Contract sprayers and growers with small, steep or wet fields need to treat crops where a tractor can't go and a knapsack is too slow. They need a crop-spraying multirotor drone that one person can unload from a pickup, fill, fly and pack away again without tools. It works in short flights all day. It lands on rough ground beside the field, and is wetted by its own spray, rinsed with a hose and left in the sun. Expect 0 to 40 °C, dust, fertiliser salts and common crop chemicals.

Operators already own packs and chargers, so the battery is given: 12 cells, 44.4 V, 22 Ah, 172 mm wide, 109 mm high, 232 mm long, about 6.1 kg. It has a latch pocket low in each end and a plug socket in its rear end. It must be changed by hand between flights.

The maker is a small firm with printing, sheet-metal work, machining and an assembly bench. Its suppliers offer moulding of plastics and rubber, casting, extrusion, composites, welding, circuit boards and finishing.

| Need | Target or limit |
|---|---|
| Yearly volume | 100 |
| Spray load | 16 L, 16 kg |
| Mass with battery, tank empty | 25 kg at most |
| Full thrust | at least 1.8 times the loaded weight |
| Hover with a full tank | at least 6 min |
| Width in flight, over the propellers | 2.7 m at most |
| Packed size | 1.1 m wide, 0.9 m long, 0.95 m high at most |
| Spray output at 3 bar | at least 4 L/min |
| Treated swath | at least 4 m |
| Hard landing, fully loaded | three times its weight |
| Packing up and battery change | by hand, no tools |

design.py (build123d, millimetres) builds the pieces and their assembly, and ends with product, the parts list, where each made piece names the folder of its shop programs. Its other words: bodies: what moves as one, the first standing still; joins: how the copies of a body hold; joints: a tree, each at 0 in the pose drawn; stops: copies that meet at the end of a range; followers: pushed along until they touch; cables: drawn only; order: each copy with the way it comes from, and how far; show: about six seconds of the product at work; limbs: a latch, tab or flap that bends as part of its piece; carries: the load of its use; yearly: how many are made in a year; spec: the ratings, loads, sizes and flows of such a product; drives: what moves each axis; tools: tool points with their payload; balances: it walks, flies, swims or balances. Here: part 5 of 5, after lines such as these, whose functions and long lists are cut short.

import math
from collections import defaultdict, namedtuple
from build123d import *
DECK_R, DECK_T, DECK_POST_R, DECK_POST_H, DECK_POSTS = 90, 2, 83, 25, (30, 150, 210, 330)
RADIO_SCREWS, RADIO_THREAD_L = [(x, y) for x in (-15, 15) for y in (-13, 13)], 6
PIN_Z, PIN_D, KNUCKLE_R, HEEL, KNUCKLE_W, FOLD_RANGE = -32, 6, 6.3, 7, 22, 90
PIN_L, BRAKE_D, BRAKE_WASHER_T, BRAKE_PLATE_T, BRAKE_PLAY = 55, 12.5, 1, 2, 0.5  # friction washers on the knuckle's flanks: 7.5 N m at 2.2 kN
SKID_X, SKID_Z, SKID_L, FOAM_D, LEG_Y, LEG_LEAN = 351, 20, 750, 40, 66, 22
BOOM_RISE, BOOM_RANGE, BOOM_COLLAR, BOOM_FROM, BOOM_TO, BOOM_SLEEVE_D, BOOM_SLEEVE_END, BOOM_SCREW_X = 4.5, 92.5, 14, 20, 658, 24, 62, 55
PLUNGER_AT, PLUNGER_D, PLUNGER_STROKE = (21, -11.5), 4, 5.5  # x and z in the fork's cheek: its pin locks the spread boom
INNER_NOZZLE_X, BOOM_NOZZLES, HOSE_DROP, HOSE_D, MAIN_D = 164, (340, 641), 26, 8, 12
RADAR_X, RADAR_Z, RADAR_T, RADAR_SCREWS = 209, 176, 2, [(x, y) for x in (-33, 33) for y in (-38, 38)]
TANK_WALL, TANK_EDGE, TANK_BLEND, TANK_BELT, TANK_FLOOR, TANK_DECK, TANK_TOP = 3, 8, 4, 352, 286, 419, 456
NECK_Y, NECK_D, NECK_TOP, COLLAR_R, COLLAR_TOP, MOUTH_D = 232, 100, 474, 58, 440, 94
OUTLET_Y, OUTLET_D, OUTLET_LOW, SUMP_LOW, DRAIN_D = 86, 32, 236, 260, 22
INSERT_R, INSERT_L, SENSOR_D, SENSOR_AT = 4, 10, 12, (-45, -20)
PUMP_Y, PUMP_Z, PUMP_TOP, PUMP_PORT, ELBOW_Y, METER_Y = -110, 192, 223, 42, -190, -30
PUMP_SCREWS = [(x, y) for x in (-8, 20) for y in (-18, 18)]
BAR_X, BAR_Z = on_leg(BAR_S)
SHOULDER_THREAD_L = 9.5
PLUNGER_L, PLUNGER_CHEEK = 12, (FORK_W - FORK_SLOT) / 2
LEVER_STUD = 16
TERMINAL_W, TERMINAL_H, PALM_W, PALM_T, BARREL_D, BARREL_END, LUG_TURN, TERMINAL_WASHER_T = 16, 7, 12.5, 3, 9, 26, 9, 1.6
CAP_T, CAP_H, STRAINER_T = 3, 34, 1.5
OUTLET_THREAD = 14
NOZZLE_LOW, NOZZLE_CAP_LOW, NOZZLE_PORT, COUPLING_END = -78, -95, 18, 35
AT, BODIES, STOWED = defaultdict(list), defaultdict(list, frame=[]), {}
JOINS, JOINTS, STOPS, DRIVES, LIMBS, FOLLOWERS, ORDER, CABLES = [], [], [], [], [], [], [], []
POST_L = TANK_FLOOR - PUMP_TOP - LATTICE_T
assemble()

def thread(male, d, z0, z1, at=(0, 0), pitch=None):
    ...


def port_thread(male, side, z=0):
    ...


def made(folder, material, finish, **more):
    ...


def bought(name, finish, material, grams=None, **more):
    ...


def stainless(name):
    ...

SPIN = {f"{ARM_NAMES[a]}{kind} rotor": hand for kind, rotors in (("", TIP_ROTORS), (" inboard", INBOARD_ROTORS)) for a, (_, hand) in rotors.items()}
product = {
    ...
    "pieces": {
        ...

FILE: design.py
        "Blade pivot": made("blade_pivot", "stainless steel 303", "stainless steel"),
        "Tip blade CCW": made("tip_blade_ccw", "PA6-GF30", "#29292b plastic"),
        "Tip blade CW": made("tip_blade_cw", "PA6-GF30", "#29292b plastic"),
        "Inboard blade CCW": made("inboard_blade_ccw", "PA6-GF30", "#29292b plastic"),
        "Inboard blade CW": made("inboard_blade_cw", "PA6-GF30", "#29292b plastic"),
        "Leg": made("leg", "phenolic laminate", "#333335 plastic"),
        "Skid": made("skid", "phenolic laminate", "#333335 plastic"),
        "Cross bar": made("cross_bar", "phenolic laminate", "#333335 plastic"),
        "Boom tube": made("boom_tube", "phenolic laminate", "#333335 plastic"),
        "Skid sleeve": made("skid_sleeve", "foam", "#242224 foam"),
        "Skid tee": made("skid_tee", "aluminium 6061-T6", "#1b1b1d anodised aluminium"),
        "Rung strap": made("rung_strap", "aluminium 6061-T6", "#1b1b1d anodised aluminium"),
        "Tank hanger": made("tank_hanger", "aluminium 6061-T6", "#1b1b1d anodised aluminium"),
        "Boom fork": made("boom_fork", "aluminium 6061-T6", "#1b1b1d anodised aluminium"),
        "Boom root": made("boom_root", "aluminium 6061-T6", "#1b1b1d anodised aluminium"),
        "Leg socket": made("leg_socket", "aluminium 6061-T6", "#1b1b1d anodised aluminium"),
        "Cross tee": made("cross_tee", "PA12", "#1d1d1f plastic"),
        "Boom cradle": made("boom_cradle", "PA12", "#1d1d1f plastic"),
        "Lead clip": made("lead_clip", "PA12", "#1d1d1f plastic"),
        "Radar clamp": made("radar_clamp", "PA12", "#1d1d1f plastic"),
        "Radar plate": made("radar_plate", "aluminium 5052-H32", "#1b1b1d anodised aluminium"),
        "Tank": made("tank", "HDPE", "#f1f0f5 plastic"),
        "Battery plate": made("battery_plate", "aluminium 5052-H32", "#1b1b1d anodised aluminium"),
        "Battery stop": made("battery_stop", "PA12", "#1d1d1f plastic"),
        "Conduit holder": made("conduit_holder", "PA12", "#1d1d1f plastic"),
        "Battery pad": made("battery_pad", "foam", "#242224 foam"),
        "Battery latch": made("battery_latch", "PA12", "#1d1d1f plastic"),
        "Pump bracket": made("pump_bracket", "aluminium 5052-H32", "#1b1b1d anodised aluminium"),
        "Stator": bought("frameless brushless motor, 83 outside, stator 77 x 18, 36 slots, 42 poles, 100 rpm/V, 44.4 V 3 kW", "copper", "electrical steel M270-35A", 300),
        "Magnet ring": bought("frameless brushless motor, 83 outside, stator 77 x 18, 36 slots, 42 poles, 100 rpm/V, 44.4 V 3 kW", "steel", "mild steel S235", 105),
        "Bearing outer ring": {"bought": "BEARING 6901"},
        "Bearing inner ring": {"bought": "BEARING 6901"},
        "Shaft washer": bought("large washer DIN 9021 5.3 x 15", "stainless steel", "stainless steel 304"),
        "Preload spring": bought("nested wave spring 12.2 x 15, 2.3 free, 150 N at 1.5", "stainless steel", "stainless spring steel 301"),
        "Blade shim": bought("nylon friction washer 8.2 x 22 x 0.5", "white plastic", "PA6"),
        "Blade damper": {"bought": "ORING 13x2.5", "finish": "black rubber", "material": "rubber EPDM"},
        "Blade bush": bought("knurled mould-in bearing bush 8 x 10 x 6", "brass", "phosphor bronze"),
        "Root pin": stainless("ISO2338 5x8"),
        "Plunger body": bought("index plunger with rest position, pin 4, thread M6", "stainless steel", "stainless steel 303", threads=[thread(True, 6, 0, 0.4 - PLUNGER_CHEEK)]),
        "Plunger pin": bought("index plunger with rest position, pin 4, thread M6", "black plastic", "stainless steel 303", 4),
        "Latch bush": bought("spacer 5.3 x 8 x 14", "stainless steel", "stainless steel 304"),
        "Latch ring": {"bought": "ORING 8x2.5", "finish": "black rubber", "material": "rubber EPDM"},
        "Latch washer": bought("large washer DIN 9021 5.3 x 15", "black paint", "stainless steel 304"),
        "Blade screw": stainless("ISO4762 M4x25"),
        "Fold pin": bought("shoulder screw ISO 7379 6 x 55, thread M5", "stainless steel", "stainless steel 304", threads=[thread(True, 5, -PIN_L, -PIN_L - SHOULDER_THREAD_L)]),
        "Brake washer": bought("fibre friction washer 6.2 x 12.5 x 1", "#8a7a66 plastic", "phenolic laminate"),
        "Brake bush": bought("plain bush 6 x 8 x 13", "stainless steel", "stainless steel 303"),
        "Brake springs": bought("stack of 2 x 3 disc springs DIN 2093 A 12.5, 4.8 free, 2.2 kN at 4.3", "stainless steel", "stainless spring steel 301"),
        "Lock lever": bought("flat clamp lever with M5 x 16 stud", "black paint", "zinc", 14, threads=[thread(True, 5, 0, -LEVER_STUD)]),
        "Pod controller": bought("round FOC speed controller 12S 44.4 V 80 A, coated board with screw terminals", "#1c4a2c plastic", "FR4", 70),
        "Heat pad": bought("thermal gap pad 6 W/mK, 14 x 36 x 1", "#8a97a8 rubber", "silicone"),
        "Inboard controller": bought("FOC speed controller 12S 44.4 V 80 A, potted IP67, with sealed flying leads", "black paint", "aluminium 6061-T6", 85),
        "Phase connector": bought("sealed bullet connector pair 3.5, 60 A, IP67", "black plastic", "TPE", 3),
        "Navigation lamp": bought("LED navigation lamp 12 V 1 W", "#e9ddd0 plastic", "PC", 9),
        "Lamp seal": {"bought": "ORING 7x2.5", "finish": "black rubber", "material": "rubber EPDM"},
        "Drive socket": bought("keyed power socket XT60 60 A", "#e8c21a plastic", "PA6", 4),
        "Drive plug": bought("keyed power plug XT60 60 A", "#e8c21a plastic", "PA6", 4),
        "Flight controller": bought("flight controller 12 V 3 W with two supply inputs, gyros, accelerometers and barometer", "dark grey paint", "aluminium 6061-T6", 90),
        "Satellite receiver": bought("GNSS receiver 5 V 0.5 W", "white plastic", "ABS", 40),
        "Compass": bought("three-axis compass module 5 V 0.1 W", "black plastic", "ABS", 6),
        "Radio": bought("2.4 GHz control and video radio 12 V 4 W, cooled through its base", "dark grey paint", "aluminium 6061-T6", 45, threads=[thread(False, 3, 0, RADIO_THREAD_L, xy) for xy in RADIO_SCREWS]),
        "Antenna": bought("2.4 GHz rod antenna with SMA bulkhead socket", "black plastic", "ABS", 16, threads=[thread(True, 6, 0, -8, pitch=0.75)]),
        "Antenna nut": bought("SMA bulkhead nut", "brass", "brass C360", threads=[thread(False, 6, 0, 2, pitch=0.75)]),
        "Camera": bought("FPV camera module 12 V 1 W", "black plastic", "ABS", 12),
        "Headlamp": bought("LED spot lamp 12 V 1 W", "chrome", "aluminium 6061-T6", 10),
        "Height radar": bought("24 GHz height radar 12 V 2 W, CAN bus", "#2b2c30 plastic", "ABS", 95, threads=[thread(False, 3, 0, -8, xy) for xy in RADAR_SCREWS]),
        "Battery": bought("lithium-polymer battery 12S 44.4 V 22 Ah 25C with protection and thermistor", "#b4b4b8 paint", "aluminium 6061-T6", 5700),
        "Battery foot": bought("lithium-polymer battery 12S 44.4 V 22 Ah 25C with protection and thermistor", "black plastic", "ABS", 150),
        "Battery head": bought("lithium-polymer battery 12S 44.4 V 22 Ah 25C with protection and thermistor", "#9c9a9a plastic", "ABS", 250),
        "Battery plug": bought("keyed, latched two-pole anti-spark battery plug with side outlet and data pins, 320 A, 500 A for 10 s", "black plastic", "PA6", 70),
        "Lead conduit": bought("slit corrugated conduit 21 x 26", "black plastic", "PP", 6, flexible=True),
        "Battery terminal": bought("press-fit power terminal 16 x 16, knurled spigot 8, M6, 350 A", "tin", "brass C360", 14, threads=[thread(False, 6, TERMINAL_H, 0)]),
        "Battery lug": bought("narrow-palm tubular cable lug 25 mm2, M6", "tin", "copper", 9),
        "Terminal washer": bought("conical spring washer 6.4 x 12", "stainless steel", "stainless spring steel 301"),
        "Filler cap": bought("vented filler cap 100 with tether", "black plastic", "PP", threads=[thread(False, NECK_D, -STRAINER_T, CAP_T - CAP_H, pitch=4)]),
        "Filler neck": bought("spin-weld filler neck 100", "#f1f0f5 plastic", "HDPE", threads=[thread(True, NECK_D, NECK_TOP - COLLAR_TOP, 4, pitch=4)]),
        "Outlet spigot": bought("spin-weld outlet spigot 32", "black plastic", "HDPE", threads=[thread(True, OUTLET_D, SUMP_LOW - OUTLET_LOW, 6, pitch=3)]),
        "Strainer": bought("filler strainer basket 100, 30 mesh", "white plastic", "PP"),
        "Suction strainer": bought("suction strainer thimble 15 x 56, 50 mesh stainless (0.3 mm)", "#2456b0 plastic", "PP"),
        "Tip strainer": bought("nozzle tip strainer, 50 mesh stainless (0.3 mm)", "#2456b0 plastic", "PP"),
        "Level sensor": bought("optical level sensor 5 V", "black plastic", "PP", 8),
        "Sensor grommet": bought("sealing grommet 8 x 12", "black rubber", "rubber FKM"),
        "Tank outlet": bought("tank outlet cap with gasket and 12 mm push-in elbow", "black plastic", "acetal (POM)", threads=[thread(False, OUTLET_D, 0, OUTLET_THREAD, pitch=3)]),
        "Tank insert": bought("knurled heat-set insert M5 x 10 for an 8 mm hole", "stainless steel", "stainless steel 303", threads=[thread(False, 5, 0, -INSERT_L)]),
        "Ear sleeve": bought("spacer 5.3 x 10 x 25", "black paint", "aluminium 6061-T6"),
        "Ear washer": bought("penny washer 5.3 x 20 x 1.5", "black paint", "stainless steel 304"),
        "Hanger washer": bought("washer ISO 7089 5.3 x 10", "stainless steel", "stainless steel 304"),
        "Wide washer": bought("large washer DIN 9021 5.3 x 15", "stainless steel", "stainless steel 304"),
        "Flow meter": bought("turbine flow meter 5 V, 0.5 to 10 L/min", "black plastic", "acetal (POM)", 35),
        "Pump": bought("brushless motor 12S 44.4 V 150 W with driver and diaphragm pump 5 L/min 8 bar", "#202022 plastic", "PA6-GF30", 300, threads=[thread(False, 3, PUMP_TOP - PUMP_Z, PUMP_TOP - PUMP_Z - 7, xy) for xy in PUMP_SCREWS]),
        "Pump rotor": bought("brushless motor 12S 44.4 V 150 W with driver and diaphragm pump 5 L/min 8 bar", "steel", "steel C45", 90),
        "Hose elbow": bought("push-in elbow 12", "#2b2c30 plastic", "acetal (POM)"),
        "Hose tee": bought("push-in tee 8-12-8", "#2b2c30 plastic", "acetal (POM)"),
        "Suction hose": bought("polyurethane hose 12 x 8", "#dccfc4 plastic", "TPU"),
        "Meter hose": bought("polyurethane hose 12 x 8", "#dccfc4 plastic", "TPU"),
        "Pump hose": bought("polyurethane hose 12 x 8", "#dccfc4 plastic", "TPU"),
        "Drop hose": bought("polyurethane hose 12 x 8", "#dccfc4 plastic", "TPU"),
        "Feed hose": bought("polyurethane hose 12 x 8", "#dccfc4 plastic", "TPU"),
        "Bar hose": bought("polyurethane hose 8 x 5", "#dccfcc plastic", "TPU"),
        "Boom hose": bought("polyurethane hose 8 x 5", "#dccfcc plastic", "TPU"),
        "Nozzle body": bought("nozzle holder with anti-drip valve and 20 mm tube clamp", "#1d1d1f plastic", "acetal (POM)", 32, threads=[thread(True, 17, NOZZLE_LOW, NOZZLE_LOW + 10, pitch=1.5), *[port_thread(False, s, -HOSE_DROP) for s in (-1, 1)]]),
        "Nozzle cap": bought("winged nozzle cap", "#0fa06a plastic", "acetal (POM)", threads=[thread(False, 17, NOZZLE_LOW - 2, NOZZLE_LOW + 5, pitch=1.5)]),
        "Nozzle tip": bought("flat-fan nozzle tip 110-02, 0.8 L/min at 3 bar", "#f3e04a plastic", "acetal (POM)"),
        "Hose coupling": bought("push-in coupling 8, M8 x 1", "nickel", "brass C360", threads=[port_thread(True, 1)]),
        "Port plug": bought("blanking plug M8 x 1", "#1d1d1f plastic", "acetal (POM)", threads=[port_thread(True, 1)]),
        "Tube plug": bought("soft tube plug 20", "black rubber", "TPE"),
        "Connector": bought("waterproof round connector pair SP13", "#3f6fb5 plastic", "PA6", 24),
        "Sensor splitter": bought("waterproof four-way sensor cable splitter", "black plastic", "PA6", 16),
        "Spare plug": bought("keyed accessory plug with dust cap", "black plastic", "PA6"),
        "Connector tie": bought("cable tie 3.6", "black plastic", "PA6", flexible=True),
        "Arm tie": bought("cable tie 3.6", "black plastic", "PA6", flexible=True),
        "Hose tie": bought("cable tie 3.6", "black plastic", "PA6", flexible=True),
        "Leg tie": bought("cable tie 3.6", "black plastic", "PA6", flexible=True),
        "Cable gland": bought("swept 90 degree cable gland M12 x 1.5, IP68", "black plastic", "PA6", threads=[thread(True, 12, 0, -8, pitch=1.5)]),
        "Gland nut": bought("gland lock nut M12 x 1.5", "black plastic", "PA6", threads=[thread(False, 12, 0, 4, pitch=1.5)]),
        "Cable sleeve": bought("rubber cable sleeve 14 x 11 x 6", "black rubber", "rubber EPDM"),
        "Arm grommet": bought("slit rubber cable grommet 12 x 18", "black rubber", "rubber EPDM"),
        "Dome seal": {"bought": "ORING 225x2.5", "finish": "black rubber", "material": "rubber EPDM"},
        "Nose grommet": bought("rubber cable grommet 4 x 9", "black rubber", "rubber EPDM"),
        "Lead grommet": bought("slit rubber cable grommet 10 x 14", "black rubber", "rubber EPDM"),
        "Cable bush": bought("slit three-hole sealing grommet 14", "black rubber", "rubber EPDM"),
        "Board standoff": {"bought": "STANDOFF M3x8"},
        "Deck standoff": bought("hexagon standoff M3 x 25, male-female", "aluminium", "aluminium 6061-T6", threads=[thread(True, 3, 0, -6), thread(False, 3, DECK_POST_H, DECK_POST_H - 10)]),
        "Shelf standoff": bought("hexagon standoff M5 x 60, male-female", "#b5202a anodised aluminium", "aluminium 6061-T6", threads=[thread(True, 5, 0, -8), thread(False, 5, POST_L, POST_L - 10)]),
        "Roof spacer": bought("spacer 5.3 x 10 x 9", "black paint", "aluminium 6061-T6"),
        "Cap screw M3x5": stainless("ISO4762 M3x5"),
        "Cap screw M3x8": stainless("ISO4762 M3x8"),
        "Cap screw M3x10": stainless("ISO4762 M3x10"),
        "Cap screw M3x12": stainless("ISO4762 M3x12"),
        "Cap screw M3x16": stainless("ISO4762 M3x16"),
        "Cap screw M3x18": stainless("ISO4762 M3x18"),
        "Cap screw M4x10": stainless("ISO4762 M4x10"),
        "Cap screw M4x14": stainless("ISO4762 M4x14"),
        "Cap screw M4x16": stainless("ISO4762 M4x16"),
        "Cap screw M4x30": stainless("ISO4762 M4x30"),
        "Cap screw M5x20": stainless("ISO4762 M5x20"),
        "Cap screw M5x25": stainless("ISO4762 M5x25"),
        "Cap screw M5x40": stainless("ISO4762 M5x40"),
        "Cap screw M6x10": stainless("ISO4762 M6x10"),
        "Button screw M3x5": stainless("ISO7380 M3x5"),
        "Button screw M3x6": stainless("ISO7380 M3x6"),
        "Button screw M3x8": stainless("ISO7380 M3x8"),
        "Button screw M3x10": stainless("ISO7380 M3x10"),
        "Button screw M3x30": stainless("ISO7380 M3x30"),
        "Button screw M5x10": stainless("ISO7380 M5x10"),
        "Button screw M5x25": stainless("ISO7380 M5x25"),
        "Tapping screw 2.9x9.5": stainless("TAPPING 2.9x9.5"),
        "Tapping screw 2.9x13": stainless("TAPPING 2.9x13"),
        "Lock nut M3": stainless("ISO10511 M3"),
        "Lock nut M5": stainless("ISO7040 M5"),
    },
    "bodies": BODIES,
    "joins": JOINS,  # screws in metal threads have a nylon locking patch, and the motors' end screws thread locker
    "joints": JOINTS,
    "stops": STOPS,
    "limbs": LIMBS,
    "followers": FOLLOWERS,
    "drives": DRIVES,
    "tools": [{"on": "Tank-1", "at": [0, 25, TANK_BELT], "payload_kg": 16}],
    "balances": True,
    # Rails
    #   44.4 V (50.4 V full), 115 A in hover with a full tank, about 355 A at a thrust of twice the loaded weight, 480 A with all drives at their peak, both for 10 s at most: battery with its own protection, one keyed and latched plug,
    #     two 25 mm2 leads, power board. Pulling the plug is the hard stop; the radio disarms the drives.
    #   12 V A and 12 V B, 0.5 A each: two converters with a fuse each, for the flight controller alone, which runs on either. They don't leave the hub.
    #   12 V radio, 0.5 A: a third converter and fuse.
    #   12 V accessories, 2 A: a fourth, with a resettable fuse in each branch: eight arm leads, nose, radar and the sensors' regulator.
    #   5 V sensors, 1 A: that regulator, for flow meter and level sensor.
    # Loads
    #   8 motors, 60 A peak each: an 80 A controller each, three 14 AWG phase leads; a 12 AWG pair from an XT60 socket of the board and a signal cable run through the arm.
    #   6 navigation lamps: a lead from the pod's controller.
    #   Pump, 3.5 A: its own driver; fused outlet of the board, cable down the right front leg.
    #   Radar, flow meter, level sensor and the capped lead for a spreader: sensor cable down the same leg to a splitter. The radar talks on the bus; flow pulses and level each have
    #     a core to an input of the flight controller.
    #   Battery: its data lead reports current, charge and heat on the bus.
    #   Camera and headlamps: nose cable. Flight controller: three cables from the board; receivers, compass and the radio's data hang on its ports, the antennas on the radio.
    "cables": CABLES,
    "order": ORDER,
    "show": [{"move": {**{name: 1440 * hand for name, hand in SPIN.items()}, "pump": 1440}, "seconds": 3, "steady": True},
             {"move": {**{joint: value + 1440 * SPIN.get(joint, 0) for stowed in STOWED.values() for joint, value in stowed.items()},
                       "right boom plunger": PLUNGER_STROKE, "left boom plunger": PLUNGER_STROKE}, "seconds": 0.8},
             {"move": {arm: FOLD_RANGE for arm in STOWED}, "seconds": 1.3},
             {"move": {"right boom": BOOM_RANGE, "left boom": BOOM_RANGE}, "seconds": 1}],
    "carries": [{"on": ["Tank-1"], "newtons": 157}],
    "spec": {"grams": 25000, "volts": 44.4,
             "loads": [{"on": "Motor pod-2", "newtons": 150, "way": [0, 0, 1]}],  # a tip rotor's full thrust, at its motor's peak torque
             "flows": [{"of": "water", "bar": 3, "in": [0, OUTLET_Y, OUTLET_LOW - 4], "out": [INNER_NOZZLE_X, -LEG_Y, BAR_Z + NOZZLE_LOW], "bore": 4}]},
}
